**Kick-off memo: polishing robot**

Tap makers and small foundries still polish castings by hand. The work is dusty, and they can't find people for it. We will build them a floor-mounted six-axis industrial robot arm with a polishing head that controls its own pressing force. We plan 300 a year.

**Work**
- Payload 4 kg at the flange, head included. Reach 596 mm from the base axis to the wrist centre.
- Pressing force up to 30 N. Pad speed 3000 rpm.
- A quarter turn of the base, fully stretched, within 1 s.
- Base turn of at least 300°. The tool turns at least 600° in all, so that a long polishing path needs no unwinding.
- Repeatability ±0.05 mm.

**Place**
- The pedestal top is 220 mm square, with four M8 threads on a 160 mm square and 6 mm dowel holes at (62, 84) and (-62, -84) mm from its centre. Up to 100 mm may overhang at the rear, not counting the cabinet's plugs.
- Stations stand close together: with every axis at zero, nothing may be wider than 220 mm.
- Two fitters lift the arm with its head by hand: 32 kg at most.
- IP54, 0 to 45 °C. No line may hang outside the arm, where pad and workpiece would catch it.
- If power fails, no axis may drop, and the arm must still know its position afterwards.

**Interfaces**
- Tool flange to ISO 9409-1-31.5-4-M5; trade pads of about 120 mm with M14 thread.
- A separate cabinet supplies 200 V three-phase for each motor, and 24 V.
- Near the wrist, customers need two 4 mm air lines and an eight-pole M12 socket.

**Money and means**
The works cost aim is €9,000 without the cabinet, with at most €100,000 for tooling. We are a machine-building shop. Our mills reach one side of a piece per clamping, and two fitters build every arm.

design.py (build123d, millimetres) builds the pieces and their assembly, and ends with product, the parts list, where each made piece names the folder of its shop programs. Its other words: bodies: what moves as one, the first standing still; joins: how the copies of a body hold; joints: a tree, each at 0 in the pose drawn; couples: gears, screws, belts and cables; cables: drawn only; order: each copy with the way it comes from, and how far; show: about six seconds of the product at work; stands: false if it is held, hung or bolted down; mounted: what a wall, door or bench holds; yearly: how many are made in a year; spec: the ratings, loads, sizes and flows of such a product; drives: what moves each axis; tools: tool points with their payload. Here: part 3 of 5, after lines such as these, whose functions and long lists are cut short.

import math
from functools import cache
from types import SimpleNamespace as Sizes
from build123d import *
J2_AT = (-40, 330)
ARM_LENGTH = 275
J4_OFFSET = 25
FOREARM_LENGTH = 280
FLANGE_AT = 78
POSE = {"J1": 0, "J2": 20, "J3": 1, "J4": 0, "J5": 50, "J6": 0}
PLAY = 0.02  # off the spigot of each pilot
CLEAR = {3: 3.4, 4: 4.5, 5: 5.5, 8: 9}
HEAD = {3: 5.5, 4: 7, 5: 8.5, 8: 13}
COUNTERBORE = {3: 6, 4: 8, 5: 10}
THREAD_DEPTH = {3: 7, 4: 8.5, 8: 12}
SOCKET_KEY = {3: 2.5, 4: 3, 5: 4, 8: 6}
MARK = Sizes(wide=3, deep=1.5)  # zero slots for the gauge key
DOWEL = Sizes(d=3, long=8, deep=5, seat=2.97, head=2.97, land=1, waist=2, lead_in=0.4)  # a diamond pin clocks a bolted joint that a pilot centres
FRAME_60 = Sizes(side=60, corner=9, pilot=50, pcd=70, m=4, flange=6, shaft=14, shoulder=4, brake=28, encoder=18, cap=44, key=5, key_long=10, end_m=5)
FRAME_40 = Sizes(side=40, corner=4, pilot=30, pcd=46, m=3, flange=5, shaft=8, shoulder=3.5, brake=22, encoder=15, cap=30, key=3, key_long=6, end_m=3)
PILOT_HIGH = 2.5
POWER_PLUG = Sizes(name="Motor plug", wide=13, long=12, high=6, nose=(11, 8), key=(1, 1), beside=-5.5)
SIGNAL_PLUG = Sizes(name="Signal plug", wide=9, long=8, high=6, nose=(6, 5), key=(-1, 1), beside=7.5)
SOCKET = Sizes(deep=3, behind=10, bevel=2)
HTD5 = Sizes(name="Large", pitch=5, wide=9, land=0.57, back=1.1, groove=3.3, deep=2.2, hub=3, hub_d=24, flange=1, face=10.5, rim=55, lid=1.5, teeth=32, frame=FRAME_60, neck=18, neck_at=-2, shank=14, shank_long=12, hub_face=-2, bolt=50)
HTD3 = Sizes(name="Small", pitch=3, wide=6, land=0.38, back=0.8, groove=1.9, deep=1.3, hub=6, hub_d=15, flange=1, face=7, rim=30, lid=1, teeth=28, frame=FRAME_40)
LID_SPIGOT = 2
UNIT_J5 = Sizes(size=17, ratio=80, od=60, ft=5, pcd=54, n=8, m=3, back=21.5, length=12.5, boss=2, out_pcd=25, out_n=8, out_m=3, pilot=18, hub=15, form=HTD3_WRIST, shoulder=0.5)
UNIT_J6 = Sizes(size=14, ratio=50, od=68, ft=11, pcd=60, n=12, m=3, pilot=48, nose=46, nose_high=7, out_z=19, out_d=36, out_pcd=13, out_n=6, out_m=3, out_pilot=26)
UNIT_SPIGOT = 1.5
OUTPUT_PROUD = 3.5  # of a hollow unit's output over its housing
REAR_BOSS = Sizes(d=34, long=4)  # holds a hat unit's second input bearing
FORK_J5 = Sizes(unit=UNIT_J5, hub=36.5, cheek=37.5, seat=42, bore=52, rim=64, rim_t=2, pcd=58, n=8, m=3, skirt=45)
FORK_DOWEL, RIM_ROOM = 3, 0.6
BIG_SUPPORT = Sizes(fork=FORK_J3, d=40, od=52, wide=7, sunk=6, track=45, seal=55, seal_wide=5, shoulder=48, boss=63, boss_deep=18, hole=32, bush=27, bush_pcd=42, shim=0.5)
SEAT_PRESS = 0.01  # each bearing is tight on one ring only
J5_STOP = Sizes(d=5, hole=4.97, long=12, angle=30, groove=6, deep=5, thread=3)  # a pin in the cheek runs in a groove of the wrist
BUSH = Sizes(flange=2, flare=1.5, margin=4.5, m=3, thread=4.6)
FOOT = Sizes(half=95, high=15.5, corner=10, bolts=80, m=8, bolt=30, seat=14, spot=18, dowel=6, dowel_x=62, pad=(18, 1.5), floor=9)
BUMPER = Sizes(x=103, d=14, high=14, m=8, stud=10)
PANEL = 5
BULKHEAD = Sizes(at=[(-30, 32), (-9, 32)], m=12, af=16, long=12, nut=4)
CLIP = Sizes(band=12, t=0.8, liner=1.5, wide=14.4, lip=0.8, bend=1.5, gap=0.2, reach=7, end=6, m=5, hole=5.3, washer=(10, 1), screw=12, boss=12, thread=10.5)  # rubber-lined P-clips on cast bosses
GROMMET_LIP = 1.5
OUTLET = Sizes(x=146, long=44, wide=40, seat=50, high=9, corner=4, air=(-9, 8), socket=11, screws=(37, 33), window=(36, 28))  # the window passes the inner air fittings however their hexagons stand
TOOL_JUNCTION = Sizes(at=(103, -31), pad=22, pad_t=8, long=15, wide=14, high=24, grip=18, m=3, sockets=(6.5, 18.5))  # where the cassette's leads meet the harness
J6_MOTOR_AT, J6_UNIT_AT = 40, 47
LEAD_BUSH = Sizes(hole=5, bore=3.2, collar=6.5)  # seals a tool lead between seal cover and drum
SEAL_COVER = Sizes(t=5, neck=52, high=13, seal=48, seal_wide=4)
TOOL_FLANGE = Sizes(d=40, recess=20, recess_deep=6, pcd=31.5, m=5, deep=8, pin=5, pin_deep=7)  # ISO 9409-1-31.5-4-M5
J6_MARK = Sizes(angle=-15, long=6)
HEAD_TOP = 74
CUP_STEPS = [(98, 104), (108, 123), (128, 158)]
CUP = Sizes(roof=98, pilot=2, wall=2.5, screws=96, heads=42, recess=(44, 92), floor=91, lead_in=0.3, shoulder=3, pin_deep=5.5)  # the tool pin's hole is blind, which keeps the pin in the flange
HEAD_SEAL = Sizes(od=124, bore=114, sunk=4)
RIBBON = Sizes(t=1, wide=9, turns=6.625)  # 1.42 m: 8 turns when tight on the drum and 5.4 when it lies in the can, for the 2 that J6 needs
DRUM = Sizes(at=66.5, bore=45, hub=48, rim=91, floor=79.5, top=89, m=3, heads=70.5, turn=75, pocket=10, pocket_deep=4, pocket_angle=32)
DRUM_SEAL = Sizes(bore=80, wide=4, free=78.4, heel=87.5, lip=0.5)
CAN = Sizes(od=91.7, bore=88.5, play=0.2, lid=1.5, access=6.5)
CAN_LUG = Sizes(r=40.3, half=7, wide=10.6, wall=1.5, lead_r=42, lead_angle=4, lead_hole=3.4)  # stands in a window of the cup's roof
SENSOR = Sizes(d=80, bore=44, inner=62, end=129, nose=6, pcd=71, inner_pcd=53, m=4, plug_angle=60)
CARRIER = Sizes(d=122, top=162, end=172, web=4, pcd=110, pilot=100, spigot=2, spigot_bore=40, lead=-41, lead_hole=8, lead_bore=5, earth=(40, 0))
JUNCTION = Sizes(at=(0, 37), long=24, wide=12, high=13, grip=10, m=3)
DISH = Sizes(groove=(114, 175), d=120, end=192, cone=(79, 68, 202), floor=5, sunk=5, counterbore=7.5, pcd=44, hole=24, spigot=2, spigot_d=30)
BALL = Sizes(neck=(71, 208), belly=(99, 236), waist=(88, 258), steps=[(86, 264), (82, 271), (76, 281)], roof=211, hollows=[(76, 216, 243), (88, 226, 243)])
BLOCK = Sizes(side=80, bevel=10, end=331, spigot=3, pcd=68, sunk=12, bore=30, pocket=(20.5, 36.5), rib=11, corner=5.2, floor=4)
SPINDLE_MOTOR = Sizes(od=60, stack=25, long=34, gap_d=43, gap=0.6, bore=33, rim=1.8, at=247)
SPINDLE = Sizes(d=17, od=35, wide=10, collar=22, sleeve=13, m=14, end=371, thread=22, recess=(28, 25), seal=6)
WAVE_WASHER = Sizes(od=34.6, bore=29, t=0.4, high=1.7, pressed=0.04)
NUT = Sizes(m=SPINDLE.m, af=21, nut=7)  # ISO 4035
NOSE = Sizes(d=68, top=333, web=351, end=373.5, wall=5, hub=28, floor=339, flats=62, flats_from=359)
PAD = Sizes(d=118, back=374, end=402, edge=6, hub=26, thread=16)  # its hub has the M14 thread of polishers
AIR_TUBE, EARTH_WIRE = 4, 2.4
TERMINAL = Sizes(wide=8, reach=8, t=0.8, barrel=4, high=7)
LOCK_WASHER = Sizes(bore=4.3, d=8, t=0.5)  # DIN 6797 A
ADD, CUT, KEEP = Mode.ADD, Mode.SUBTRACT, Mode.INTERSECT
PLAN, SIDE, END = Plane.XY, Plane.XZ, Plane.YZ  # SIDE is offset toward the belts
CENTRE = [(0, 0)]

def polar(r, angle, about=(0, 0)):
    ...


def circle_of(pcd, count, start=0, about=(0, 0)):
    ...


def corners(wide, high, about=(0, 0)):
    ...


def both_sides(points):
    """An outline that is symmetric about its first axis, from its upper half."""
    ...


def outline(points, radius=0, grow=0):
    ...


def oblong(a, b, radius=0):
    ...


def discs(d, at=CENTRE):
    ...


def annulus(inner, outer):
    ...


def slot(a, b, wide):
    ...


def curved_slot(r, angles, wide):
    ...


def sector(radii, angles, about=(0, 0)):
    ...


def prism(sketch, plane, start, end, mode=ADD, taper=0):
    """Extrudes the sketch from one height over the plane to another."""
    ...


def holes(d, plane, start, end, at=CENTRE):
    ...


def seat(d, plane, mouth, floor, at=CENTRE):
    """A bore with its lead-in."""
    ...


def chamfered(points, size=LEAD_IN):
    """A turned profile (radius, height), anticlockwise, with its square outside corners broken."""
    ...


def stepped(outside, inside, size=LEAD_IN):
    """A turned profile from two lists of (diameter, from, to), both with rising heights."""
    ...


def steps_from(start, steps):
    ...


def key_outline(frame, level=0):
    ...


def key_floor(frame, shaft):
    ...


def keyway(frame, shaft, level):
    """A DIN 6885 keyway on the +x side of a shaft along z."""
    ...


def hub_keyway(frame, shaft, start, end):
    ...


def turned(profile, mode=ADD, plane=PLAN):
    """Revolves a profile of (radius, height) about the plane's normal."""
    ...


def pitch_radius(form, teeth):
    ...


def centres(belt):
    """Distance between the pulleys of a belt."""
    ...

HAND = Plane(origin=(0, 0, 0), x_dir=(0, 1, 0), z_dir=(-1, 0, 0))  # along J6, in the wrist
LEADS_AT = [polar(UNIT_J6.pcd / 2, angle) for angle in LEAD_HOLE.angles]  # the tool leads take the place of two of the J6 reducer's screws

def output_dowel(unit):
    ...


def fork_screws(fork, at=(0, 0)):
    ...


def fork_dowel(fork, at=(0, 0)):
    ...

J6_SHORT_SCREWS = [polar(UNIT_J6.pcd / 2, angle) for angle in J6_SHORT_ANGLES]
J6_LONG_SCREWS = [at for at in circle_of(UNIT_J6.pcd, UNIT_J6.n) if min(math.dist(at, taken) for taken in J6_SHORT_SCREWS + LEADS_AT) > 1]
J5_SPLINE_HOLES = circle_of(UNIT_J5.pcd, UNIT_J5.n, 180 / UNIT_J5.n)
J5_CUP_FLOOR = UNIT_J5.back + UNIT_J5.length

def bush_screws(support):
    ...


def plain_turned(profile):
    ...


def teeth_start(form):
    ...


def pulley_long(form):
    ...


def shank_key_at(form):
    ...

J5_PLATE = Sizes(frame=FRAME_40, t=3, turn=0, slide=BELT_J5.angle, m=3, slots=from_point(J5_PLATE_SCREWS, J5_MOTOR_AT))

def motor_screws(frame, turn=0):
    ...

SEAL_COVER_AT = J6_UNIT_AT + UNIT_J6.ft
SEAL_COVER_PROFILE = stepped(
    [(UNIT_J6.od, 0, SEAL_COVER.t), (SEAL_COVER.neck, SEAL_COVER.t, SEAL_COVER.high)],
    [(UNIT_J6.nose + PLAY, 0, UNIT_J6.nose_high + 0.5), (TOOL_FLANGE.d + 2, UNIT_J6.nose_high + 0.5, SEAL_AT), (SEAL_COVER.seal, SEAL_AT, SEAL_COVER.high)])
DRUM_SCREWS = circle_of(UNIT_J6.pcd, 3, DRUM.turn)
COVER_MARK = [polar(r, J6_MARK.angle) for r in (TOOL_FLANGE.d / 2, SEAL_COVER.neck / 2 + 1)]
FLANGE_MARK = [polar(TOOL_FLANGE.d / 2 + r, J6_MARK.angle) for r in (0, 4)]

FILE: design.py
def make_j6_seal_cover():
    with BuildPart() as cover:
        turned(SEAL_COVER_PROFILE)
        holes(CLEAR[UNIT_J6.m], PLAN, 0, SEAL_COVER.t, J6_LONG_SCREWS + J6_SHORT_SCREWS)
        holes(LEAD_BUSH.hole, PLAN, 0, SEAL_COVER.t, LEADS_AT)
        holes(DRUM.m, PLAN, 0, SEAL_COVER.t, DRUM_SCREWS)
        prism(slot(*COVER_MARK, MARK.wide), PLAN, SEAL_COVER.high, SEAL_COVER.high - MARK.deep, CUT)
    return cover.part


J6_OUTPUT = J6_UNIT_AT + UNIT_J6.out_z
FLANGE_LONG = FLANGE_AT - J6_OUTPUT
FLANGE_GRIP = 3
TOOL_SCREWS, TOOL_PIN = circle_of(TOOL_FLANGE.pcd, 4, 45), [polar(TOOL_FLANGE.pcd / 2, 90)]
TOOL_FLANGE_PROFILE = stepped(
    [(UNIT_J6.out_pilot - PLAY, -UNIT_SPIGOT, 0), (TOOL_FLANGE.d - PLAY, 0, FLANGE_LONG)],
    [(0, -UNIT_SPIGOT, FLANGE_LONG - TOOL_FLANGE.recess_deep), (TOOL_FLANGE.recess, FLANGE_LONG - TOOL_FLANGE.recess_deep, FLANGE_LONG)])


def make_tool_flange():
    """Mates with tools to ISO 9409-1-31.5-4-M5."""
    with BuildPart() as flange:
        turned(TOOL_FLANGE_PROFILE)
        holes(CLEAR[UNIT_J6.out_m], PLAN, -UNIT_SPIGOT, FLANGE_LONG, circle_of(UNIT_J6.out_pcd, UNIT_J6.out_n))
        holes(COUNTERBORE[UNIT_J6.out_m], PLAN, FLANGE_GRIP, FLANGE_LONG, circle_of(UNIT_J6.out_pcd, UNIT_J6.out_n))
        holes(TOOL_FLANGE.m, PLAN, FLANGE_LONG, FLANGE_LONG - TOOL_FLANGE.deep, TOOL_SCREWS)
        holes(TOOL_FLANGE.pin, PLAN, FLANGE_LONG, FLANGE_LONG - TOOL_FLANGE.pin_deep, TOOL_PIN)
        prism(slot(*FLANGE_MARK, MARK.wide), PLAN, FLANGE_LONG, FLANGE_LONG - J6_MARK.long, CUT)
    return flange.part


# ---------------------------------------------------------------- Cable cassette over J6; z is the distance from the wrist centre
DRUM_SEAT = SEAL_COVER_AT + SEAL_COVER.high
DRUM_PROFILE = stepped(
    steps_from(DRUM.at, [(UNIT_J6.od, HEAD_TOP), (DRUM_SEAL.bore, HEAD_TOP + DRUM_SEAL.wide), (DRUM.rim, DRUM.floor), (DRUM.hub, DRUM.top)]),
    steps_from(DRUM.at, [(SEAL_COVER.neck + 0.05, DRUM_SEAT), (DRUM.bore, DRUM.top)]), 0.3)
DRUM_POCKET_R = (DRUM.hub + DRUM.pocket) / 2 + 0.5
CAN_ROOF = DRUM.top + CAN.play
CAN_TOP, LUG_TOP = CAN_ROOF + CAN.lid, CUP.roof - 0.5
CAN_PROFILE = stepped([(CAN.od, DRUM.floor + CAN.play, LUG_TOP)], steps_from(DRUM.floor + CAN.play, [(CAN.bore, CAN_ROOF), (DRUM.bore, LUG_TOP)]), 0)
LUG_ANGLE = -360 * RIBBON.turns % 360
CAN_LEADS = [polar(CAN_LUG.lead_r, LUG_ANGLE + side * CAN_LUG.lead_angle) for side in (1, -1)]


def lug_outline(grow=0):
    return slot(*(polar(CAN_LUG.r, LUG_ANGLE + side * CAN_LUG.half) for side in (1, -1)), CAN_LUG.wide + 2 * grow)


def make_cable_drum():
    """Stands on the seal cover's neck. The ribbon's inner end is joined to the two tool leads in the pocket, which is then potted flush."""
    with BuildPart() as drum:
        turned(DRUM_PROFILE)
        prism(curved_slot(DRUM_POCKET_R, (-DRUM.pocket_angle, DRUM.pocket_angle), DRUM.pocket), PLAN, DRUM.floor, DRUM.floor - DRUM.pocket_deep, CUT)
        holes(LEAD_BUSH.hole, PLAN, DRUM.at, DRUM.floor, LEADS_AT)
        holes(CLEAR[DRUM.m], PLAN, DRUM.at, DRUM.floor, DRUM_SCREWS)
        holes(COUNTERBORE[DRUM.m], PLAN, DRUM.heads, DRUM.floor, DRUM_SCREWS)
    return drum.part


def make_cable_can():
    """The ribbon's outer end is joined to the head's two leads in the hollow lug, and potted; with the ribbon run out, a key reaches the drum's screws."""
    with BuildPart() as can:
        turned(CAN_PROFILE)
        prism(discs(CAN.od + 1) - lug_outline(), PLAN, CAN_TOP, LUG_TOP, CUT)
        prism(lug_outline(-CAN_LUG.wall), PLAN, CAN_ROOF, LUG_TOP - CAN_LUG.wall, CUT)
        holes(CAN_LUG.lead_hole, PLAN, CAN_ROOF, LUG_TOP, CAN_LEADS)
        holes(CAN.access, PLAN, CAN_ROOF, CAN_TOP, DRUM_SCREWS)
    return can.part


# ---------------------------------------------------------------- Polishing head; each piece starts at its upper face
def below(top, profile):
    return [(r, s - top) for r, s in profile]


SEAL_FLOOR = CUP_STEPS[-1][1] - HEAD_SEAL.sunk
CUP_THROAT = HEAD_SEAL.bore - 1
CUP_HOLLOW = (CUP_STEPS[-1][0] - 2 * CUP.wall, CUP_STEPS[1][1] + 5, SEAL_FLOOR - CUP.shoulder)  # behind the shoulder that carries the seal's whole back


def cup_profile():
    (d1, s1), (d2, s2), (d3, s3) = CUP_STEPS
    outside = [(d1 / 2 - 2, HEAD_TOP), (d1 / 2, HEAD_TOP + 2), (d1 / 2, s1 - 1), (d2 / 2, s1 + 2), (d2 / 2, s2 - 2), (d3 / 2, s2 + 3), (d3 / 2, s3)]
    rim, wall = CUP.roof + CUP.pilot, CUP.wall
    mouth = [(HEAD_SEAL.od / 2, s3), (HEAD_SEAL.od / 2, SEAL_FLOOR), (CUP_THROAT / 2, SEAL_FLOOR)]
    room = [(CUP_THROAT / 2, s2 + 2.5), (d2 / 2 - wall, s2), (d2 / 2 - wall, s1 + 4), (d1 / 2 - wall, s1 + 1), (d1 / 2 - wall, rim)]
    bores = [(TOOL_FLANGE.d, FLANGE_AT), (TOOL_FLANGE.recess, CUP.screws), (CUP.heads, CUP.roof), (SENSOR.d + PLAY, rim)]
    return chamfered(below(HEAD_TOP, outside + mouth + room + stepped([], steps_from(HEAD_TOP, bores), 0)))

SENSOR_SCREWS, SENSOR_INNER_SCREWS = circle_of(SENSOR.pcd, 4), circle_of(SENSOR.inner_pcd, 4, 45)
SENSOR_DOWEL, SENSOR_INNER_DOWEL = [polar(SENSOR.pcd / 2, 45)], [polar(SENSOR.inner_pcd / 2, 0)]


def make_sensor_cup():
    roof = CUP.roof - HEAD_TOP
    with BuildPart() as cup:
        turned(cup_profile())
        holes(CUP_HOLLOW[0], PLAN, CUP_HOLLOW[1] - HEAD_TOP, CUP_HOLLOW[2] - HEAD_TOP)
        holes(CLEAR[TOOL_FLANGE.m], PLAN, 0, roof, TOOL_SCREWS)
        holes(TOOL_FLANGE.pin, PLAN, 0, FLANGE_AT + CUP.pin_deep - HEAD_TOP, TOOL_PIN)
        prism(annulus(*CUP.recess), PLAN, 0, CUP.floor - HEAD_TOP, CUT)  # for the cable cassette
        prism(discs(CUP.recess[1] + 2 * CUP.lead_in) - discs(CUP.recess[1] - 4), PLAN, 0, CUP.lead_in, CUT, taper=45)
        holes(SENSOR.m, PLAN, 0, roof, SENSOR_SCREWS)
        holes(DOWEL.d, PLAN, 0, roof, SENSOR_DOWEL)
        prism(lug_outline(CAN.play), PLAN, CUP.floor - HEAD_TOP, roof + CUP.pilot, CUT)  # the sensor's plug passes it too
    return cup.part


CARRIER_WEB = CARRIER.top + CARRIER.web
CARRIER_PROFILE = below(SENSOR.end, stepped(
    steps_from(SENSOR.end - CARRIER.spigot, [(SENSOR.bore - PLAY, SENSOR.end), (SENSOR.inner, CARRIER.top), (CARRIER.d, CARRIER.end)]),
    steps_from(SENSOR.end - CARRIER.spigot, [(CARRIER.spigot_bore, SENSOR.end + 3), (SENSOR.bore, CARRIER_WEB), (CARRIER.pilot, CARRIER.end)])))
CARRIER_SCREWS, DISH_SCREWS, BLOCK_SCREWS = circle_of(CARRIER.pcd, 4), circle_of(DISH.pcd, 4, 45), circle_of(BLOCK.pcd, 4, 45)


def make_sensor_carrier():
    with BuildPart() as carrier:
        turned(CARRIER_PROFILE)
        holes(CLEAR[SENSOR.m], PLAN, 0, CARRIER_WEB - SENSOR.end, SENSOR_INNER_SCREWS)
        holes(DOWEL.d, PLAN, 0, DOWEL.deep, SENSOR_INNER_DOWEL)
        holes(4, PLAN, CARRIER.top - SENSOR.end, CARRIER.end - SENSOR.end, [*CARRIER_SCREWS, CARRIER.earth])
        holes(CARRIER.lead_hole, PLAN, CARRIER.top - SENSOR.end, CARRIER_WEB - SENSOR.end, [(CARRIER.lead, 0)])  # for the spindle's lead
        holes(JUNCTION.m, PLAN, CARRIER.top - SENSOR.end, CARRIER_WEB - SENSOR.end, [JUNCTION.at])
    return carrier.part


def dish_profile():
    wide, narrow, end = DISH.cone
    spigot, floor = CARRIER.end - 2, end - DISH.floor
    outside = stepped([(CARRIER.pilot - PLAY, spigot, CARRIER.end), (DISH.groove[0] + 3, CARRIER.end, DISH.groove[1]), (DISH.d, DISH.groove[1], DISH.end)], [], 0)
    pilot = [(DISH.spigot_d / 2 - PLAY / 2, end), (DISH.spigot_d / 2 - PLAY / 2, end + DISH.spigot), (DISH.hole / 2, end + DISH.spigot)]
    inside = [(DISH.hole / 2, floor), (narrow / 2 - 4, floor), (wide / 2 - 4, DISH.end - 4), (CARRIER.pilot / 2 - 2, DISH.end - 4), (CARRIER.pilot / 2 - 2, spigot)]
    return chamfered(below(CARRIER.end, [*outside, (wide / 2, DISH.end), (narrow / 2, end), *pilot, *inside]))


def make_head_dish():
    with BuildPart() as dish:
        turned(dish_profile())
        holes(CLEAR[4], PLAN, 0, DISH.end - CARRIER.end, CARRIER_SCREWS)
        holes(DISH.counterbore, PLAN, DISH.end - CARRIER.end - DISH.sunk, DISH.end - CARRIER.end, CARRIER_SCREWS)
        holes(CLEAR[4], PLAN, DISH.cone[2] - CARRIER.end - DISH.floor, DISH.cone[2] - CARRIER.end, DISH_SCREWS)
    return dish.part


BALL_TOP, BALL_END = DISH.cone[2], BALL.steps[-1][1]
BALL_ARC = below(BALL_TOP, [(d / 2, s) for d, s in (BALL.neck, BALL.belly, BALL.waist)])
BALL_ROOM = SPINDLE_MOTOR.od - 2 * SPINDLE_MOTOR.rim + 1


def ball_profile():
    """With the ball's arc cut short by its chord."""
    inside = [(DISH.spigot_d, BALL_TOP, BALL.roof), (BALL_ROOM, BALL.roof, SPINDLE_MOTOR.at), (SPINDLE_MOTOR.od + 0.05, SPINDLE_MOTOR.at, BALL_END)]
    points = below(BALL_TOP, stepped([(BALL.neck[0], BALL_TOP, BALL.neck[1]), *steps_from(BALL.waist[1], BALL.steps)], inside, 0))
    return chamfered([*points[:2], BALL_ARC[2], *points[2:]])


def make_spindle_motor_housing():
    with BuildSketch() as belly:
        with BuildLine():
            ThreePointArc(*BALL_ARC)
            Line(BALL_ARC[2], BALL_ARC[0])
        make_face()
    with BuildPart() as ball:
        turned(ball_profile())
        revolve(Plane.XZ * belly.sketch, axis=Axis.Z)
        for d, start, end in BALL.hollows:
            holes(d, PLAN, start - BALL_TOP, end - BALL_TOP)
        holes(4, PLAN, 0, BALL.roof - BALL_TOP, DISH_SCREWS)
        holes(4, PLAN, BALL_END - BALL_TOP, BALL_END - BALL_TOP - THREAD_DEPTH[4], BLOCK_SCREWS)
    return ball.part


BLOCK_LONG = BLOCK.end - BALL_END
BLOCK_SEAT = SPINDLE.od + PLAY
REAR_BEARING = BALL_END - BLOCK.spigot
FRONT_BEARING = REAR_BEARING + SPINDLE.wide + 2 * SPINDLE.sleeve
REAR_SHOULDER = REAR_BEARING + SPINDLE.wide + WAVE_WASHER.high - 2 * WAVE_WASHER.pressed


def block_outline():
    half, short = BLOCK.side / 2, BLOCK.side / 2 - BLOCK.bevel
    return both_sides([(half, short), (short, half), (-short, half), (-half, short)])


def block_pockets():
    """Four, between the ribs that carry the screws."""
    with BuildSketch() as pockets:
        add(annulus(*(2 * r for r in BLOCK.pocket)))
        for turn in (45, -45):
            Rectangle(BLOCK.side, BLOCK.rib, rotation=turn, mode=CUT)
        fillet([v for v in pockets.vertices() if abs(v.Y) > 1], BLOCK.corner)
    return pockets.sketch


def make_bearing_block():
    with BuildPart() as block:
        prism(outline(block_outline()), PLAN, 0, BLOCK_LONG)
        prism(discs(SPINDLE_MOTOR.od), PLAN, 0, -BLOCK.spigot)
        prism(block_pockets(), PLAN, -BLOCK.spigot, BLOCK_LONG - BLOCK.floor, CUT)
        holes(BLOCK.bore, PLAN, -BLOCK.spigot, BLOCK_LONG)
        seat(BLOCK_SEAT, PLAN, -BLOCK.spigot, REAR_SHOULDER - BALL_END)
        seat(BLOCK_SEAT, PLAN, BLOCK_LONG, FRONT_BEARING - BALL_END)
        holes(CLEAR[4], PLAN, 0, BLOCK_LONG, BLOCK_SCREWS)
        holes(COUNTERBORE[4], PLAN, BLOCK_LONG - BLOCK.sunk, BLOCK_LONG, BLOCK_SCREWS)
    return block.part


ROTOR_AT = SPINDLE_MOTOR.at - 2
ROTOR_END = ROTOR_AT + SPINDLE_MOTOR.stack + 4
NOSE_SEAT = FRONT_BEARING + SPINDLE.wide + SPINDLE.sleeve
SPINDLE_KEY_AT = NOSE_SEAT + FRAME_60.key_long / 2 + 0.5
SPINDLE_PROFILE = below(ROTOR_AT, stepped(
    steps_from(ROTOR_AT, [(SPINDLE_MOTOR.bore - 0.03, ROTOR_END), (SPINDLE_MOTOR.bore + 3, ROTOR_END + 3), (SPINDLE.collar, REAR_BEARING), (SPINDLE.d + SEAT_PRESS, NOSE_SEAT - 1), (SPINDLE.m - PLAY, SPINDLE.end)]),
    steps_from(ROTOR_AT, [(SPINDLE.recess[0], ROTOR_AT + SPINDLE.recess[1]), (0, SPINDLE.end)])))


def make_pad_spindle():
    """A nut on its M14 end clamps nose, sleeves and inner rings against the collar; the pad screws on against that nut."""
    with BuildPart() as shaft:
        turned(SPINDLE_PROFILE)
        keyway(FRAME_60, SPINDLE.m, SPINDLE_KEY_AT - ROTOR_AT)
    return shaft.part


NOSE_PROFILE = below(NOSE.top, stepped(
    [(NOSE.d, NOSE.top, NOSE.end)], steps_from(NOSE.top, [(SPINDLE.collar + 0.5, NOSE_SEAT), (SPINDLE.m, NOSE.web), (NOSE.d - 2 * NOSE.wall, NOSE.end)])))


def make_spindle_nose():
    with BuildPart() as nose:
        turned(NOSE_PROFILE)
        prism(annulus(NOSE.hub, NOSE.d - 2 * NOSE.wall), PLAN, NOSE.web - NOSE.top, NOSE.floor - NOSE.top, CUT)
        for side in (1, -1):
            prism(oblong((side * NOSE.flats / 2, side * NOSE.d), (-NOSE.d, NOSE.d)), PLAN, NOSE.flats_from - NOSE.top, NOSE.end - NOSE.top, CUT)
        hub_keyway(FRAME_60, SPINDLE.m, 0, NOSE.web - NOSE.top)
    return nose.part


# ---------------------------------------------------------------- Bought: servo motors; the face lies on z = 0, the shaft points up
def motor_outline(frame, relieved):
    with BuildSketch() as sketch:
        RectangleRounded(frame.side, frame.side, frame.corner)
        if relieved:
            add(discs(HEAD[frame.m] + 6, circle_of(frame.pcd + 5, 4, 45)), mode=CUT)
    return sketch.sketch


PLUGS = [POWER_PLUG, SIGNAL_PLUG]


def plug_spots(motor):
    """The power and brake socket and the encoder socket, on the +x side."""
    return [(plug.beside, -motor.stator - SOCKET.behind) for plug in PLUGS]


def plug_nose(plug, grip=0):
    """Keyed by one bevelled corner; power and signal plugs differ in size and in that corner."""
    (a, b), (u, v) = ((size + grip) / 2 for size in plug.nose), plug.key
    points = [(u * x, v * y) for x, y in ((a, b - SOCKET.bevel), (a - SOCKET.bevel, b), (-a, b), (-a, -b), (a, -b))]
    return outline(points[::u * v])


def make_motor_stator(motor):
    frame = motor.frame
    with BuildPart() as stator:
        prism(motor_outline(frame, False), PLAN, 0, -frame.flange)
        prism(motor_outline(frame, True), PLAN, -frame.flange, -motor.stator)
        prism(discs(frame.pilot), PLAN, 0, PILOT_HIGH)
        holes(CLEAR[frame.m], PLAN, 0, -frame.flange, motor_screws(frame))
        holes(frame.shaft + 3.2, PLAN, PILOT_HIGH, -motor.stator)
        holes(frame.side / 2 + 1, PLAN, -frame.flange - 2, 4 - motor.stator)
    return stator.part


def make_motor_brake(motor):
    frame, end = motor.frame, -motor.stator - motor.frame.brake
    with BuildPart() as brake:
        prism(motor_outline(frame, True), PLAN, -motor.stator, end)
        holes(frame.shaft + 3.2, PLAN, -motor.stator, end)
        holes(0.7 * frame.side, PLAN, end + 3, end + 6)
        for spot, plug in zip(plug_spots(motor), PLUGS):
            prism(Pos(spot) * plug_nose(plug), END, frame.side / 2, frame.side / 2 - SOCKET.deep, CUT)
    return brake.part


def make_motor_encoder(motor):
    frame, top = motor.frame, -motor.stator - motor.frame.brake
    with BuildPart() as encoder:
        turned(stepped([(frame.cap, top - frame.encoder, top)], [(0, top - frame.encoder, top - frame.encoder + 5), (frame.cap - 5, top - frame.encoder + 5, top)], 0.9))
    return encoder.part


def shaft_end(frame):
    return frame.shoulder + pulley_long(HTD5 if frame is FRAME_60 else HTD3) - LID_SPIGOT - 0.2


def motor_key_at(frame):
    return frame.shoulder + frame.key_long / 2 + 1


def make_motor_rotor(motor):
    frame, end = motor.frame, -motor.stator - motor.frame.brake
    with BuildPart() as rotor:
        prism(discs(frame.shaft + 3), PLAN, frame.shoulder, end - 4)
        prism(discs(frame.side / 2), PLAN, -frame.flange - 3, 5 - motor.stator)  # magnets
        prism(discs(0.7 * frame.side - 1), PLAN, end + 3.3, end + 5.7)  # brake disc
        prism(discs(frame.cap - 8), PLAN, end - 4, end - 5)  # code disc
        prism(discs(frame.shaft - PLAY), PLAN, frame.shoulder, shaft_end(frame))
        keyway(frame, frame.shaft, motor_key_at(frame))
        holes(frame.end_m, PLAN, shaft_end(frame), shaft_end(frame) - 2 * frame.end_m - 1)
    return rotor.part


def make_plug(size):
    with BuildPart() as plug:
        prism(outline(corners(size.wide, size.long), 1), PLAN, 0, size.high)
        prism(plug_nose(size, 0.04), PLAN, 0, -SOCKET.deep)
    return plug.part


# ---------------------------------------------------------------- Bought: strain wave reducers
def make_hollow_unit_housing(unit):
    """Seats on z = 0, with the output above and the input end below."""
    with BuildPart() as case:
        outside = [(unit.body, -unit.depth, 0), (unit.od, 0, unit.ft), (unit.body, unit.ft, unit.out_z - OUTPUT_PROUD)]
        turned(stepped(outside, [(unit.shaft + 0.9, -unit.depth, 5 - unit.depth), (2.54 * unit.size + 1, 5 - unit.depth, 2), (unit.out_d + 0.9, 2, unit.out_z - OUTPUT_PROUD)], 0.8))
        holes(CLEAR[unit.m], PLAN, 0, unit.ft, circle_of(unit.pcd, unit.n))
    return case.part


def make_hollow_unit_output(unit):
    """The output bearing's inner ring with the flexspline's cup."""
    cup, low = 2.54 * unit.size, 6 - unit.depth
    with BuildPart() as disc:
        turned(stepped([(cup, low, 2.3), (unit.out_d, 2.3, unit.out_z)], [(cup - 1.6, low, 4), (unit.shaft + 0.9, 4, unit.out_z)], 0.3))
        holes(unit.out_m, PLAN, unit.out_z, unit.out_z - 2 * unit.out_m, circle_of(unit.out_pcd, unit.out_n))
        holes(DOWEL.d, PLAN, unit.out_z, unit.out_z - DOWEL.deep, output_dowel(unit))
    return disc.part


def input_end(unit):
    return unit.out_z + 1 - unit.length


def make_hollow_unit_input(unit):
    """The hollow shaft with the wave generator."""
    low, cam = input_end(unit), 6.5 - unit.depth
    outside = steps_from(low, [(unit.in_d, -unit.depth - 0.4), (unit.shaft, cam), (2.54 * unit.size - 2.2, cam + 8), (unit.shaft, unit.out_z + 1)])
    with BuildPart() as shaft:
        turned(stepped(outside, [(unit.bore, low, unit.out_z + 1)], 0.4))
        holes(3, PLAN, low, low + 5.3, circle_of(unit.in_pcd, 6))
    return shaft.part


def flat_unit_levels(unit):
    """Pitch diameter, and the heights of the front cover's back, the teeth's end and the rear cover's front."""
    front = -(2 * unit.out_m - 1) - 1
    return 2.54 * unit.size, front, front - 0.28 * unit.length, 0.12 * unit.length - unit.length


def make_flat_unit_flexspline(unit):
    """The outer ring with flange, hat-shaped flexspline and rear cover; the circular spline's face is z = 0."""
    teeth, front, end, rear = flat_unit_levels(unit)
    back = -unit.length - REAR_BOSS.long
    outside = steps_from(back, [(REAR_BOSS.d, -unit.length), (unit.body, -unit.seat), (unit.od, unit.ft - unit.seat), (unit.body - 2, -1)])
    with BuildPart() as ring:
        turned(stepped(outside, [(unit.form.shank + 7.2, back, rear), (unit.out_d + 0.6, rear, -1)]))
        turned(stepped([(teeth, rear, front - 0.4)], [(teeth - 1.4, rear, front - 0.4)], 0))
        holes(CLEAR[unit.m], PLAN, -unit.seat, unit.ft - unit.seat, circle_of(unit.pcd, unit.n))
    return ring.part


def make_flat_unit_circular_spline(unit):
    teeth, front, end, _ = flat_unit_levels(unit)
    inside = [(teeth + 0.4, end, front), (unit.form.shank + 7.2, front, -UNIT_SPIGOT - 0.3), (unit.pilot, -UNIT_SPIGOT - 0.3, 0)]
    with BuildPart() as ring:
        turned(stepped([(unit.out_d, end, 0)], inside, 0.3))
        holes(unit.out_m, PLAN, 0, front + 0.5, circle_of(unit.out_pcd, unit.out_n))
    return ring.part


def hub_end(unit):
    return UNIT_J5.back + 0.3 - FORK_J5.hub if unit is UNIT_J5 else 0.5 - unit.length - REAR_BOSS.long


def hub_floor(form):
    return form.hub_face - form.shank_long - 0.2


def keyed_bore(form, end):
    """Takes the pulley's shank and its bolt."""
    seat(form.shank, PLAN, form.hub_face, hub_floor(form))
    hub_keyway(form.frame, form.shank, form.hub_face, hub_floor(form))
    holes(form.frame.end_m, PLAN, hub_floor(form), end)


def make_flat_unit_wave_generator(unit):
    """With its keyed hub, which runs in two ball bearings in the unit's covers."""
    (teeth, front, end, _), form = flat_unit_levels(unit), unit.form
    with BuildPart() as hub:
        prism(discs(form.shank + 7), PLAN, hub_end(unit), form.hub_face)
        prism(discs(teeth - 2), PLAN, front - 0.6, end)
        keyed_bore(form, hub_end(unit))
    return hub.part


def make_j5_circular_spline():
    """The three parts of J5's gear set have z = 0 on the side of the hub."""
    unit, back = UNIT_J5, UNIT_J5.back - FORK_J5.hub
    with BuildPart() as ring:
        turned(stepped([(unit.od, back, back + unit.ft)], [(2.54 * unit.size + 0.4, back, back + unit.ft)], 0.3))
        holes(CLEAR[unit.m], PLAN, back, back + unit.ft, J5_SPLINE_HOLES)
    return ring.part


def make_j5_flexspline():
    unit, teeth, floor = UNIT_J5, 2.54 * UNIT_J5.size, J5_CUP_FLOOR - FORK_J5.hub
    with BuildPart() as cup:
        turned(stepped([(teeth, floor - unit.length + 0.3, floor)], steps_from(floor - unit.length + 0.3, [(teeth - 1.4, floor - unit.boss), (unit.pilot, floor)]), 0.3))
        holes(CLEAR[unit.out_m], PLAN, floor - unit.boss, floor, circle_of(unit.out_pcd, unit.out_n))
    return cup.part


def make_j5_wave_generator():
    unit, end = UNIT_J5, hub_end(UNIT_J5)
    with BuildPart() as hub:
        prism(discs(unit.hub), PLAN, end, unit.form.hub_face)
        prism(discs(2.54 * unit.size - 2), PLAN, end, end + unit.ft)
        keyed_bore(unit.form, end)
    return hub.part


def make_j6_unit_housing():
    unit, top = UNIT_J6, UNIT_J6.ft + UNIT_J6.nose_high
    with BuildPart() as case:
        turned(stepped([(unit.pilot, -UNIT_SPIGOT, 0), (unit.od, 0, unit.ft), (unit.nose, unit.ft, top)], [(unit.out_d + 0.6, -UNIT_SPIGOT, top)]))
        holes(CLEAR[unit.m], PLAN, 0, unit.ft, circle_of(unit.pcd, unit.n))
    return case.part


def make_j6_unit_output():
    unit, floor = UNIT_J6, UNIT_J6.out_z - UNIT_SPIGOT
    with BuildPart() as cup:
        turned(stepped([(unit.out_d, 0, unit.out_z)], [(unit.out_d - 1.6, 0, floor - 7), (0, floor - 7, floor), (unit.out_pilot, floor, unit.out_z)], 0.3))
        holes(unit.out_m, PLAN, floor, floor - 6, circle_of(unit.out_pcd, unit.out_n))
    return cup.part


def make_j6_unit_wave_generator():
    start = J6_MOTOR_AT + FRAME_40.shoulder - J6_UNIT_AT
    with BuildPart() as hub:
        turned(stepped([(15, start, 0.5), (UNIT_J6.out_d - 2.2, 0.5, 6)], [(FRAME_40.shaft + 0.01, start, 6)], 0.3))
        hub_keyway(FRAME_40, FRAME_40.shaft, start, 6)
    return hub.part


# ---------------------------------------------------------------- Bought: belts, bearings, seals, fittings
def belt_geometry(belt):
    """Pitch radii of the joint's and the motor's pulley, the slant of the runs, and their length."""
    big, small = pitch_radius(belt.form, belt.driven), pitch_radius(belt.form, belt.form.teeth)
    slant = math.asin((big - small) / centres(belt))
    return big, small, slant, centres(belt) * math.cos(slant)


def on_belt(belt, s, h):
    """The point that lies s along the pitch line, clockwise from the joint's pulley, and h outside it."""
    big, small, a, run = belt_geometry(belt)
    wrap, far = small * (math.pi - 2 * a), (centres(belt), 0)
    if s < run:
        return polar(s, -math.degrees(a), polar(big + h, 90 - math.degrees(a)))
    if s < run + wrap:
        return polar(small + h, 90 - math.degrees(a + (s - run) / small), far)
    if s < 2 * run + wrap:
        return polar(s - run - wrap, 180 + math.degrees(a), polar(small + h, math.degrees(a) - 90, far))
    return polar(big + h, math.degrees(a - (s - 2 * run - wrap) / big) - 90)


def pulley_turns(belt):
    """How far the two pulleys are turned so that their grooves take the belt's teeth."""
    big, small, a, run = belt_geometry(belt)
    half = belt.form.pitch / 2
    return 90 - math.degrees(a - half / big), 90 - math.degrees(a + (half - run) % belt.form.pitch / small)


def make_belt(belt):
    form = belt.form
    big, small, a, _ = belt_geometry(belt)
    tooth = [(0.42 * form.groove, 0.02 - form.land), (0.22 * form.groove, -form.land - 0.85 * form.deep)]
    inside = [on_belt(belt, (k + 0.5) * form.pitch + u, h) for k in range(belt.teeth) for u, h in [*((-u, h) for u, h in tooth), *tooth[::-1]]]
    near, far = polar(big + form.back, 90 - math.degrees(a)), polar(small + form.back, 90 - math.degrees(a), (centres(belt), 0))
    with BuildLine() as back:
        Line(near, far)
        ThreePointArc(far, (centres(belt) + small + form.back, 0), (far[0], -far[1]))
        Line((far[0], -far[1]), (near[0], -near[1]))
        ThreePointArc((near[0], -near[1]), (-big - form.back, 0), near)
    with BuildPart() as loop:
        prism(Face(back.wire(), [Wire.make_polygon(inside)]), PLAN, -form.wide / 2, form.wide / 2)
    return loop.part


def make_ring(bore, outside, wide, edge=0.3):
    return plain_turned(stepped([(outside, 0, wide)], [(bore, 0, wide)], edge))


def race_d(bearing):
    return round(bearing.d + 0.32 * (bearing.od - bearing.d), 1)


def raceway(bearing, gap=0):
    """The inner ring's outside, with the groove that the balls run in."""
    land, edge = race_d(bearing) + 2 * gap, 0.3 * bearing.wide + gap
    return steps_from(0, [(land, edge), (land - (bearing.od - bearing.d) / 10, bearing.wide - edge), (land, bearing.wide)])


def make_inner_ring(bearing):
    return plain_turned(stepped(raceway(bearing), [(bearing.d, 0, bearing.wide)], 0.3))


def make_outer_ring(bearing):
    """With the balls and the seals."""
    return plain_turned(stepped([(bearing.od, 0, bearing.wide)], raceway(bearing, 0.1), 0.3))


def make_shim(support):
    return make_ring(support.d, race_d(support), support.shim, 0)


def make_shaft_seal(bore, outside, wide):
    r, big = bore / 2, outside / 2
    return plain_turned([(big, 0), (big, wide), (r + 0.8, wide), (r, wide / 2), (r + 0.3, 0.8), (r + 1.3, 0.8), (r + 1.6, wide - 1), (big - 1, wide - 1), (big - 1, 0)])


def make_face_seal(size, gap):
    """Pressed into one piece; its lip bears on the face of the next, across the gap."""
    r, big, top = size.bore / 2, size.od / 2, size.sunk + gap
    return plain_turned([(big, 0), (big, size.sunk - 0.5), (big - 2, size.sunk - 0.5), (big - 2, 2.5), (r + 1.5, 2.5), (r + 2.5, top), (r + 1.5, top), (r, 2), (r, 0)])


def make_snap_ring(size):
    with BuildPart() as ring:
        prism(sector((size.bore / 2, size.od / 2), (15, 345)), PLAN, 0, size.t)
    return ring.part


def make_wave_washer(size):
    """Three waves, at its working height."""
    wave = (size.high - size.t) / 2
    edges = [Edge.make_spline([(*polar(d / 2, a), wave + wave * math.cos(math.radians(3 * a))) for a in range(0, 360, 10)], periodic=True) for d in (size.bore, size.od)]
    with BuildPart() as washer:
        extrude(Face.make_surface_from_curves(*edges), amount=size.t, dir=(0, 0, 1))
    return washer.part


def make_key(frame):
    """DIN 6885 A, along z; its floor is x = 0."""
    with BuildPart() as key:
        prism(key_outline(frame), END, 0, frame.key)
    return key.part


def hexagon(across):
    with BuildSketch() as sketch:
        RegularPolygon(across / 2, 6, major_radius=False)
    return sketch.sketch


@cache
def make_cap_screw(m, long):
    """ISO 4762"""
    with BuildPart() as screw:
        turned([(0, -long), (0.39 * m, -long), (m / 2, 0.11 * m - long), (m / 2, 0), (HEAD[m] / 2, 0), (HEAD[m] / 2, 0.9 * m), (HEAD[m] / 2 - 0.1 * m, m), (0, m)])
        prism(hexagon(SOCKET_KEY[m]), PLAN, m, 0.45 * m, CUT)
    return screw.part


@cache
def make_sunk_screw(m, long):
    """ISO 10642"""
    with BuildPart() as screw:
        turned([(0, -long), (0.4 * m, -long), (m / 2, 0.1 * m - long), (m / 2, -0.62 * m), (1.12 * m, 0), (0, 0)])
        prism(hexagon(SOCKET_KEY[m] - 0.5), PLAN, 0, -0.44 * m, CUT)
    return screw.part


def make_dowel(d, long):
    return plain_turned(stepped([(d, 0, long)], [(0, 0, long)], 0.3))


def make_diamond_pin():
    """The shank is pressed in below z = 0. The head bears on two lands, at +y and -y, and leaves room along x."""
    high, crest = DOWEL.long - DOWEL.deep, DOWEL.head / 2
    with BuildPart() as pin:
        turned(stepped([(DOWEL.d, -DOWEL.deep, 0), (DOWEL.head, 0, high)], [(0, -DOWEL.deep, high)], DOWEL.lead_in))
        flanks = [(DOWEL.land / 2, -crest), (DOWEL.waist / 2, 0), (DOWEL.land / 2, crest)]
        prism(discs(2 * DOWEL.d) - outline(flanks + [(-x, -y) for x, y in flanks]), PLAN, 0, high, CUT)
    return pin.part


def make_standoff(size):
    """Stands on z = 0 with its stud below."""
    with BuildPart() as post:
        prism(hexagon(size.af), PLAN, 0, size.long)
        prism(discs(size.m), PLAN, 0, -size.stud)
        holes(size.m, PLAN, size.long, size.long - 2 * size.m - 1)
    return post.part


def make_stop_pad(size):
    with BuildPart() as pad:
        prism(outline(corners(size.wide, size.long), 1), PLAN, 0, size.thick)
    return pad.part


def make_stop_pin():
    size = J5_STOP
    return plain_turned(stepped([(size.d, -size.long, 0)], [(0, -size.long, -5), (size.thread, -5, 0)], 0.3))


def make_bumper():
    return plain_turned(stepped([(BUMPER.m, -BUMPER.stud, 0), (BUMPER.d, 0, BUMPER.high)], [(0, -BUMPER.stud, BUMPER.high)]))


def make_blanking_grommet(hole, wall):
    lip = GROMMET_LIP
    return plain_turned(stepped([(hole + 5, -lip, 0), (hole, 0, wall), (hole + 2, wall, wall + lip)], [(0, -lip, 0.5), (hole - 4, 0.5, wall + lip)]))


def make_grommet(hole, bore, wall):
    lip = GROMMET_LIP
    return plain_turned(stepped([(hole + 2 * lip, -lip, 0), (hole, 0, wall), (hole + 2 * lip, wall, wall + lip)], [(bore, -lip, wall + lip)]))


def clip_screw(size):
    """A clip lies on z = 0; its bundle runs along y above x = 0, and its screw stands so far toward +x."""
    return size.d / 2 + CLIP.reach


def clip_eye(size):
    return size.d / 2 + CLIP.liner + CLIP.t


def make_clip_band(size):
    t, eye, end = CLIP.t, clip_eye(size), clip_screw(size) + CLIP.end
    loop, bend, upper = eye - t / 2, CLIP.bend + t / 2, 1.5 * t + CLIP.gap
    fall = math.degrees(math.asin((eye - upper - bend) / (loop + bend)))
    knee = polar(loop + bend, fall)[0]
    with BuildPart() as band:
        with BuildLine(SIDE) as path:
            Line((end, t / 2), (0, t / 2))
            CenterArc((0, eye), loop, -90, -270 - fall)
            CenterArc((knee, upper + bend), bend, 180 - fall, 90 + fall)
            Line((knee, upper), (end, upper))
        with BuildSketch(Plane(origin=(end, 0, t / 2), x_dir=(0, 1, 0), z_dir=(-1, 0, 0))):
            Rectangle(CLIP.band, t)
        sweep(path=path.line)
        holes(CLIP.hole, PLAN, 0, upper + t, [(clip_screw(size), 0)])
        fillet(band.edges().filter_by(Axis.Z).group_by(Axis.X)[-1], 0.4 * CLIP.band)
    return band.part


def make_clip_liner(size):
    """A rubber channel that grips the band's edges; the screw presses its lips flat."""
    with BuildPart() as liner:
        with BuildSketch(END) as channel:
            add(oblong((-CLIP.wide / 2, CLIP.wide / 2), (-CLIP.lip, CLIP.t + CLIP.liner)))
            add(outline(corners(CLIP.band + 0.1, CLIP.t + 0.1, (0, CLIP.t / 2))), mode=CUT)
            add(outline(corners(CLIP.band - 4, 1.2, (0, -0.5))), mode=CUT)
        extrude(amount=size.run)
        revolve(channel.sketch, axis=Axis((0, 0, clip_eye(size)), (0, 1, 0)), revolution_arc=size.arc)
        split(bisect_by=PLAN)
    return liner.part


def junction_sockets():
    return [END.offset(TOOL_JUNCTION.long / 2).shift_origin((TOOL_JUNCTION.long / 2, 0, z)) for z in TOOL_JUNCTION.sockets]


def make_tool_junction():
    size = TOOL_JUNCTION
    with BuildPart() as block:
        prism(outline(corners(size.long, size.wide), 0.4), PLAN, 0, size.high)
        holes(CLEAR[size.m], PLAN, 0, size.high)
        holes(COUNTERBORE[size.m], PLAN, size.grip, size.high)
        for plane, plug in zip(junction_sockets(), PLUGS):
            prism(plug_nose(plug), plane, 0, -SOCKET.deep, CUT)
    return block.part


def make_connector(size):
    """A sealed circular receptacle with a square flange, its contacts in a recess."""
    with BuildPart() as socket:
        turned(stepped([(size.hole, -size.behind, 0), (size.d - 3, 0, 6), (size.d, 6, size.long)], [(0, -size.behind, 9), (size.d - 5, 9, size.long)]))
        prism(outline(corners(size.flange, size.flange), 4), PLAN, 0, size.flange_t)
        holes(CLEAR[3], PLAN, 0, size.flange_t, corners(size.screws, size.screws))
        prism(discs(1.2, [at for pcd, count in size.pins for at in circle_of(pcd, count)]), PLAN, 9, 15)
    return socket.part


def make_air_fitting():
    with BuildPart() as fitting:
        turned(stepped([(5, -4, 0), (9.8, 0, 11), (6, 11, 12), (8, 12, 13)], [(2.5, -4, 2), (AIR_TUBE + 0.2, 2, 13)], 0.3))
        prism(hexagon(10), PLAN, 0, 4)
        holes(AIR_TUBE + 0.2, PLAN, 2, 4)
        holes(2.5, PLAN, 0, 2)
    return fitting.part


def make_bulkhead_union():
    with BuildPart() as union:
        prism(discs(BULKHEAD.m), PLAN, -BULKHEAD.long - PANEL, 0)
        prism(hexagon(BULKHEAD.af), PLAN, 0, 4)
        prism(discs(9), PLAN, 4, 6)
        holes(AIR_TUBE + 0.2, PLAN, 6, -BULKHEAD.long - PANEL)
    return union.part


def make_nut(size):
    with BuildPart() as nut:
        prism(hexagon(size.af), PLAN, 0, size.nut)
        holes(size.m, PLAN, 0, size.nut)
    return nut.part


def make_signal_socket():
    with BuildPart() as socket:
        prism(discs(12), PLAN, -OUTLET.high - 3, 0)
        prism(hexagon(14), PLAN, 0, 2.5)
        holes(10.5, PLAN, 2.5, -4)
        prism(discs(8), PLAN, -4, 1.5)
        holes(1, PLAN, 1.5, -3, circle_of(5.5, 7) + CENTRE)
    return socket.part


def make_lock_washer():
    return make_ring(LOCK_WASHER.bore, LOCK_WASHER.d, LOCK_WASHER.t, 0)


def make_ring_terminal():
    with BuildPart() as tag:
        prism(slot((0, 0), (0, TERMINAL.reach), TERMINAL.wide), PLAN, 0, TERMINAL.t)
        prism(discs(TERMINAL.barrel, [(0, TERMINAL.reach)]), PLAN, 0, TERMINAL.high)
        holes(EARTH_WIRE + 0.2, PLAN, 2, TERMINAL.high, [(0, TERMINAL.reach)])
        holes(4.3, PLAN, 0, TERMINAL.t)
    return tag.part


# ---------------------------------------------------------------- Bought: in the polishing head
SENSOR_SOCKET = Pos(polar(SENSOR.pcd / 2, SENSOR.plug_angle)) * Rot(0, 0, SENSOR.plug_angle + 90)
JUNCTION_SIDE = Plane(origin=(0, -JUNCTION.wide / 2, JUNCTION.high / 2), x_dir=(1, 0, 0), z_dir=(0, -1, 0))


def make_force_sensor():
    """An outer ring on the cup, and an inner ring on gauged spokes that carries the tool."""
    long = SENSOR.end - CUP.roof
    with BuildPart() as sensor:
        turned(stepped([(SENSOR.d, 0, long - SENSOR.nose), (SENSOR.inner, long - SENSOR.nose, long)], [(SENSOR.inner, 0, 2), (SENSOR.bore, 2, long)]))
        holes(CLEAR[SENSOR.m], PLAN, 0, long, SENSOR_SCREWS)
        holes(SENSOR.m, PLAN, long, long - THREAD_DEPTH[SENSOR.m], SENSOR_INNER_SCREWS)
        holes(DOWEL.d, PLAN, 0, DOWEL.deep, SENSOR_DOWEL)
        holes(DOWEL.d, PLAN, long, long - DOWEL.deep, SENSOR_INNER_DOWEL)
        prism(SENSOR_SOCKET * plug_nose(SIGNAL_PLUG), PLAN, long - SENSOR.nose, long - SENSOR.nose - SOCKET.deep, CUT)
    return sensor.part


def make_lead_bush():
    size, collar = LEAD_BUSH, DRUM.at - SEAL_COVER_AT - SEAL_COVER.t
    return plain_turned(stepped([(size.hole, -SEAL_COVER.t, 0), (size.collar, 0, collar)], [(size.bore, -SEAL_COVER.t, collar)], 0.2))


def make_drum_seal():
    """Drawn at its free sizes: it is stretched onto the drum, and the cup's recess presses its lip in."""
    free, heel, big, wide = DRUM_SEAL.free / 2, DRUM_SEAL.heel / 2, CUP.recess[1] / 2, DRUM_SEAL.wide
    lip = [(big - 1.6, wide - 1.5), (big - 1.3, 0.8), (big - 0.3, 0.8), (big + DRUM_SEAL.lip, wide / 2), (big - 0.8, wide)]
    return plain_turned([(free, 0), (heel, 0), (heel, wide - 1.5), *lip, (free, wide)])


def make_terminal_block():
    with BuildPart() as block:
        prism(outline(corners(JUNCTION.long, JUNCTION.wide), 1), PLAN, 0, JUNCTION.high)
        holes(CLEAR[JUNCTION.m], PLAN, 0, JUNCTION.high)
        holes(COUNTERBORE[JUNCTION.m], PLAN, JUNCTION.grip, JUNCTION.high)
        prism(plug_nose(POWER_PLUG), JUNCTION_SIDE, 0, -SOCKET.deep, CUT)
    return block.part


def make_spindle_stator():
    size = SPINDLE_MOTOR
    coil = (size.long - size.stack) / 2
    outside = steps_from(-coil, [(size.od - 2 * size.rim, 0), (size.od, size.stack), (size.od - 2 * size.rim, size.stack + coil)])
    return plain_turned(stepped(outside, steps_from(-coil, [(size.gap_d + 2.6, 0), (size.gap_d, size.stack), (size.gap_d + 2.6, size.stack + coil)])))


def make_spindle_rotor():
    return make_ring(SPINDLE_MOTOR.bore, SPINDLE_MOTOR.gap_d - 2 * SPINDLE_MOTOR.gap, ROTOR_END - ROTOR_AT)


def make_polishing_pad():
    thick, hub = PAD.end - PAD.back, NOSE.web + NUT.nut - PAD.back
    with BuildPart() as pad:
        prism(discs(PAD.d), PLAN, 0, thick)
        fillet(pad.faces().sort_by(Axis.Z)[-1].edges(), PAD.edge)
        fillet(pad.faces().sort_by(Axis.Z)[0].edges(), PAD.edge / 2)
        prism(discs(PAD.hub), PLAN, 0, hub)
        holes(SPINDLE.m, PLAN, hub, hub + PAD.thread)
    return pad.part


# ---------------------------------------------------------------- Assembly sheet: where each copy goes, and in which step
GROUND = Pos(0, 0, FOOT.bolt - FOOT.seat)  # the top of the pedestal; the tips of the foot bolts are the lowest points
ARM_AT = GROUND * Pos(J2_AT[0], 0, J2_AT[1]) * Rot(0, -POSE["J2"], 0)
ELBOW_AT = ARM_AT * Pos(0, 0, ARM_LENGTH) * Rot(0, -POSE["J3"], 0)
FOREARM_AT = ELBOW_AT * Pos(-FOREARM_LENGTH, 0, J4_OFFSET)
WRIST_AT = FOREARM_AT * Rot(0, -POSE["J5"], 0)
OVER = Rot(180, 0, 0)
CLEAR_AWAY = 400

# Screws are class 12.9; all but the earth screws are set with medium threadlocker, which also seals the threads that go through a wall; it is not drawn
# Bearing rings that slide into place are set with a retaining compound that a puller or the jacking screws can break
# Thermal paste lies under the J1 and J4 motors and their plates; it is not drawn
# The screws of a motor plate are tightened last, when its belt is on and tensioned
# Liquid gasket lies between each reducer, flange or journal and its casting; it is not drawn
# Seals and grommets, but for the drum's, are drawn as fitted; as sold they are larger than their seats and their lips stand further out
PLACES, BODIES, JOINS, COUPLES, STATORS = {}, {"base": []}, [], [], {}


def on(frame, plane, level, at=(0, 0), turn=0, way=1):
    """A place on a plane of a link; with way = -1 its z points against the plane's normal."""
    return frame * plane.offset(level).location * Pos(*at) * Rot(0, 0, turn) * (OVER if way < 0 else Location())


def along_j6(level):
    return on(WRIST_AT, HAND, level)


def up(level):
    return Pos(0, 0, level)


def at_height(level):
    return GROUND * up(level)


def point(place, x=0, y=0, z=0):
    return (place * Pos(x, y, z)).position


def heading(place, x=0, y=0, z=1):
    return point(place, x, y, z) - place.position


def copies(name, body, *places):
    """Adds copies of a piece to a body, and gives their names."""
    known = PLACES.setdefault(name, [])
    names = [f"{name}-{len(known) + k + 1}" for k in range(len(places))]
    known += places
    BODIES.setdefault(body, []).extend(names)
    return names


def last(name):
    return f"{name}-{len(PLACES[name])}"


def put(names, *moves):
    """A step: the copies come in from one direction, or by several straight moves."""
    if len(moves) > 1:
        return {"put": names, "path": [tuple(move) for move in moves]}
    return {"put": names, "from": tuple(moves[0]), "travel": CLEAR_AWAY} if moves else {"put": names}


def fit(name, body, place, way=1, at=CENTRE, into=None, join="press"):
    """Copies that come in along their own z, from above (1) or below (-1)."""
    names = copies(name, body, *[place * Pos(p) for p in at])
    JOINS.extend([copy, into, join] for copy in names if into)
    return put(names, heading(place) * way)


def screws(m, long, body, place, at=CENTRE):
    return fit(f"Screw M{m}x{long}", body, place, 1, at)


def sunk_screws(m, long, body, place, at=CENTRE):
    return fit(f"Countersunk screw M{m}x{long}", body, place, 1, at)


def screws_up(m, long, body, place, at=CENTRE):
    """Screws whose heads bear on the underside of the place."""
    return put(copies(f"Screw M{m}x{long}", body, *[place * Pos(p) * OVER for p in at]), -heading(place))


def group(name, steps, way):
    return [{"group": name, "steps": steps}, put(["@" + name], way)]

def key(frame, d, body, place, level, shaft, *moves):
    names = copies(f"Key {frame.key}x{frame.key}x{frame.key_long}", body, place * Pos(key_floor(frame, d), 0, level))
    JOINS.append([names[0], shaft, "press"])  # a key sits snug in its keyway and is shut in by the hub
    return put(names, heading(place, frame.key + 1, 0, 0), *moves) if moves else put(names, heading(place, 1, 0, 0))


def bearing(name, outer_body, inner_body, place, way=1, outer=None, inner=None):
    """The two rings of a ball bearing; outer and inner name the piece that each is fast in, and how."""
    rings = copies(f"{name} outer ring", outer_body, place) + copies(f"{name} inner ring", inner_body, place)
    JOINS.extend([ring, *fast] for ring, fast in zip(rings, (outer, inner)) if fast)
    return put(rings, heading(place) * way)


def diamond_pin(body, face, at, into, way=1):
    """Pressed into a face on the bench, with its head up (1) or down (-1) and its lands square to the line to the pilot."""
    (x, y), = at
    return fit("Diamond pin", body, on(face, PLAN, 0, (x, y), math.degrees(math.atan2(y, x)), way), into=into)


def servo(joint, motor, link, place, rotor_place):
    """The four parts of a motor, as sold."""
    fixed = [copies(f"{motor.watts} W {part}", link, place)[0] for part in ("stator", "brake", "encoder")]
    rotor = copies(f"{motor.watts} W rotor", f"{joint} rotor", rotor_place)
    STATORS[joint] = Sizes(stator=fixed[0], brake=fixed[1], rotor=rotor[0], link=link, place=place, motor=motor)
    return [put(fixed + rotor), key(motor.frame, motor.frame.shaft, f"{joint} rotor", rotor_place, motor_key_at(motor.frame), rotor[0])]


def plug_places(joint):
    drive = STATORS[joint]
    return [on(drive.place, END, drive.motor.frame.side / 2, spot) for spot in plug_spots(drive.motor)]


def plugs(joint, *moves):
    """Pushed into a motor's sockets; the moves lead out of the link."""
    places = plug_places(joint)
    names = [copies(plug.name, STATORS[joint].link, place)[0] for plug, place in zip(PLUGS, places)]
    JOINS.extend([name, STATORS[joint].brake, "press"] for name in names)  # they latch in their sockets
    return put(names, heading(places[0]) * (SOCKET.deep + 0.3), *moves) if moves else put(names, heading(places[0]))


def retain(form, body, place, long):
    return [fit(f"{form.name} retainer", body, place), sunk_screws(form.frame.end_m, long, body, place * up(form.lid))]


def belt_stage(joint, motor, plate, belt, link, frame, plane, face, at, turn, way):
    """A motor on its plate with its pulley, the belt, and the retainer that follows it."""
    form, size, rotor = belt.form, motor.frame, f"{joint} rotor"
    place, spun = on(frame, plane, face, at, turn, way), on(frame, plane, face, at, belt.angle + pulley_turns(belt)[1], way)
    steps = servo(joint, motor, link, place, spun)
    steps.append(fit(f"{joint} motor plate", link, on(frame, plane, min(face, face + way * plate.t), at), way))
    steps.append(screws_up(size.m, 8 if plate is J5_PLATE else 10, link, place * up(-size.flange), motor_screws(size)))
    steps.append(fit(f"{form.name} motor pulley", rotor, spun * up(size.shoulder)))
    middle = face + way * (size.shoulder + teeth_start(form) + form.face / 2)
    loop = fit(f"{joint} belt", link, on(frame, plane, middle, polar(-centres(belt), belt.angle, at), belt.angle), way)
    if joint == "J4":
        loop = {"put": loop["put"], "in_place": "threaded"}  # it is bent over both pulleys, through the cap's opening
    lid = retain(form, rotor, spun * up(size.shoulder + pulley_long(form)), 12 if size is FRAME_60 else 8)
    return Sizes(motor=steps, belt=[loop], retainer=lid, pulley=last(f"{form.name} motor pulley"))


def couple(joint, stage, wheel, ratio, inside):
    """The reducer's input follows the joint, and the rotor follows that by its belt."""
    COUPLES.append({"follows": f"{joint} input", "drive": joint, "ratio": ratio, "between": inside, "unit": True})
    COUPLES.append({"follows": f"{joint} rotor", "drive": f"{joint} input", "between": [stage.pulley, wheel], "belt": f"{joint} belt-1"})


def hollow_reducer(joint, wheel, fixed, moving, place, spun):
    """A hollow unit with its pulley; it is screwed to the fixed link."""
    unit, body = wheel.unit, f"{joint} input"
    parts = copies(f"{joint} reducer housing", fixed, place) + copies(f"{joint} flexspline", moving, place) + copies(f"{joint} wave generator", body, spun)
    seated = spun * up(input_end(unit) + wheel.recess - wheel.belt.form.face)
    steps = [put(parts), fit(f"{joint} hollow pulley", body, seated, -1), screws_up(3, 10, body, seated, circle_of(unit.in_pcd, 6))]
    return [*group(f"{joint} reducer", steps, heading(place)), screws(unit.m, unit.ft + 7, fixed, place * up(unit.ft), circle_of(unit.pcd, unit.n))]


def cable_side(joint, fork, support, name, fixed, moving, housing, far):
    """The steps for the support bearing in the hub, and those for its journal through the cheek."""
    rim, short, mouth = support.fork, 10 if support.seal else 6, far * up(fork.seat - fork.hub)
    journal_ = copies(f"{name} journal", fixed, mouth)
    hub = [bearing(f"{name} bearing", moving, fixed, far * up(-support.sunk - support.wide), 1, (housing, "press"), (journal_[0], "glue"))]
    if support.seal:
        hub.append(fit("Support seal", moving, far * up(-support.seal_wide - 0.5), into=housing))
    return hub, [
        *group(f"{joint} journal", [put(journal_), fit(f"{name} shim", fixed, far * up(-support.sunk), -1)], heading(far)),
        screws(rim.m, short, fixed, mouth * up(rim.rim_t), fork_screws(rim)),
        fit("Cable bush" if support.seal else "Wrist cable bush", fixed, mouth * up(rim.rim_t)),
        sunk_screws(BUSH.m, 6, fixed, mouth * up(rim.rim_t + BUSH.flange), bush_screws(support))]


def flange_rim(fork, long, fixed, cheeks, face):
    rim = face * up(fork.seat - fork.hub + fork.rim_t)
    return [fit(f"Dowel {FORK_DOWEL}x{long}", fixed, rim * up(-long), at=fork_dowel(fork), into=cheeks), screws(fork.m, long, fixed, rim, fork_screws(fork))]


def fork_joint(joint, fork, belt, fixed, moving, housing, cheeks, frame, inner_frame, at):
    """Reducer and bearing go into the hub; when it stands in the fork, flange and journal follow through the cheeks."""
    unit, form, body = fork.unit, fork.unit.form, f"{joint} input"
    face, inner = on(frame, SIDE, fork.hub, at), on(inner_frame, SIDE, fork.hub)
    spun = on(frame, SIDE, fork.hub, at, belt.angle + pulley_turns(belt)[0])
    parts = copies(f"{joint} flexspline", moving, inner) + copies(f"{joint} circular spline", fixed, face) + copies(f"{joint} wave generator", body, spun)
    far_hub, far_cheek = cable_side(joint, fork, BIG_SUPPORT, "Support", fixed, moving, housing, on(frame, SIDE, -fork.hub, at, way=-1))
    hub = [put(parts, heading(face)), screws(unit.m, 2 * unit.ft, moving, inner * up(unit.ft - unit.seat), circle_of(unit.pcd, unit.n)), *far_hub]
    closing = [fit(f"{joint} drive flange", fixed, face), *flange_rim(fork, 10, fixed, cheeks, face), screws(unit.out_m, 12, fixed, face * up(fork.grip), circle_of(unit.out_pcd, unit.out_n)), *far_cheek]
    wheel = copies("Large reducer pulley", body, spun)
    closing += group(f"{joint} pulley", [put(wheel), key(form.frame, form.shank, body, spun, shank_key_at(form), wheel[0])], heading(spun))
    lid = retain(form, body, spun * up(unit.shoulder + pulley_long(form)), form.bolt)
    return Sizes(hub=hub, closing=closing, retainer=lid, wheel=wheel[0], inside=[parts[2], parts[0]])
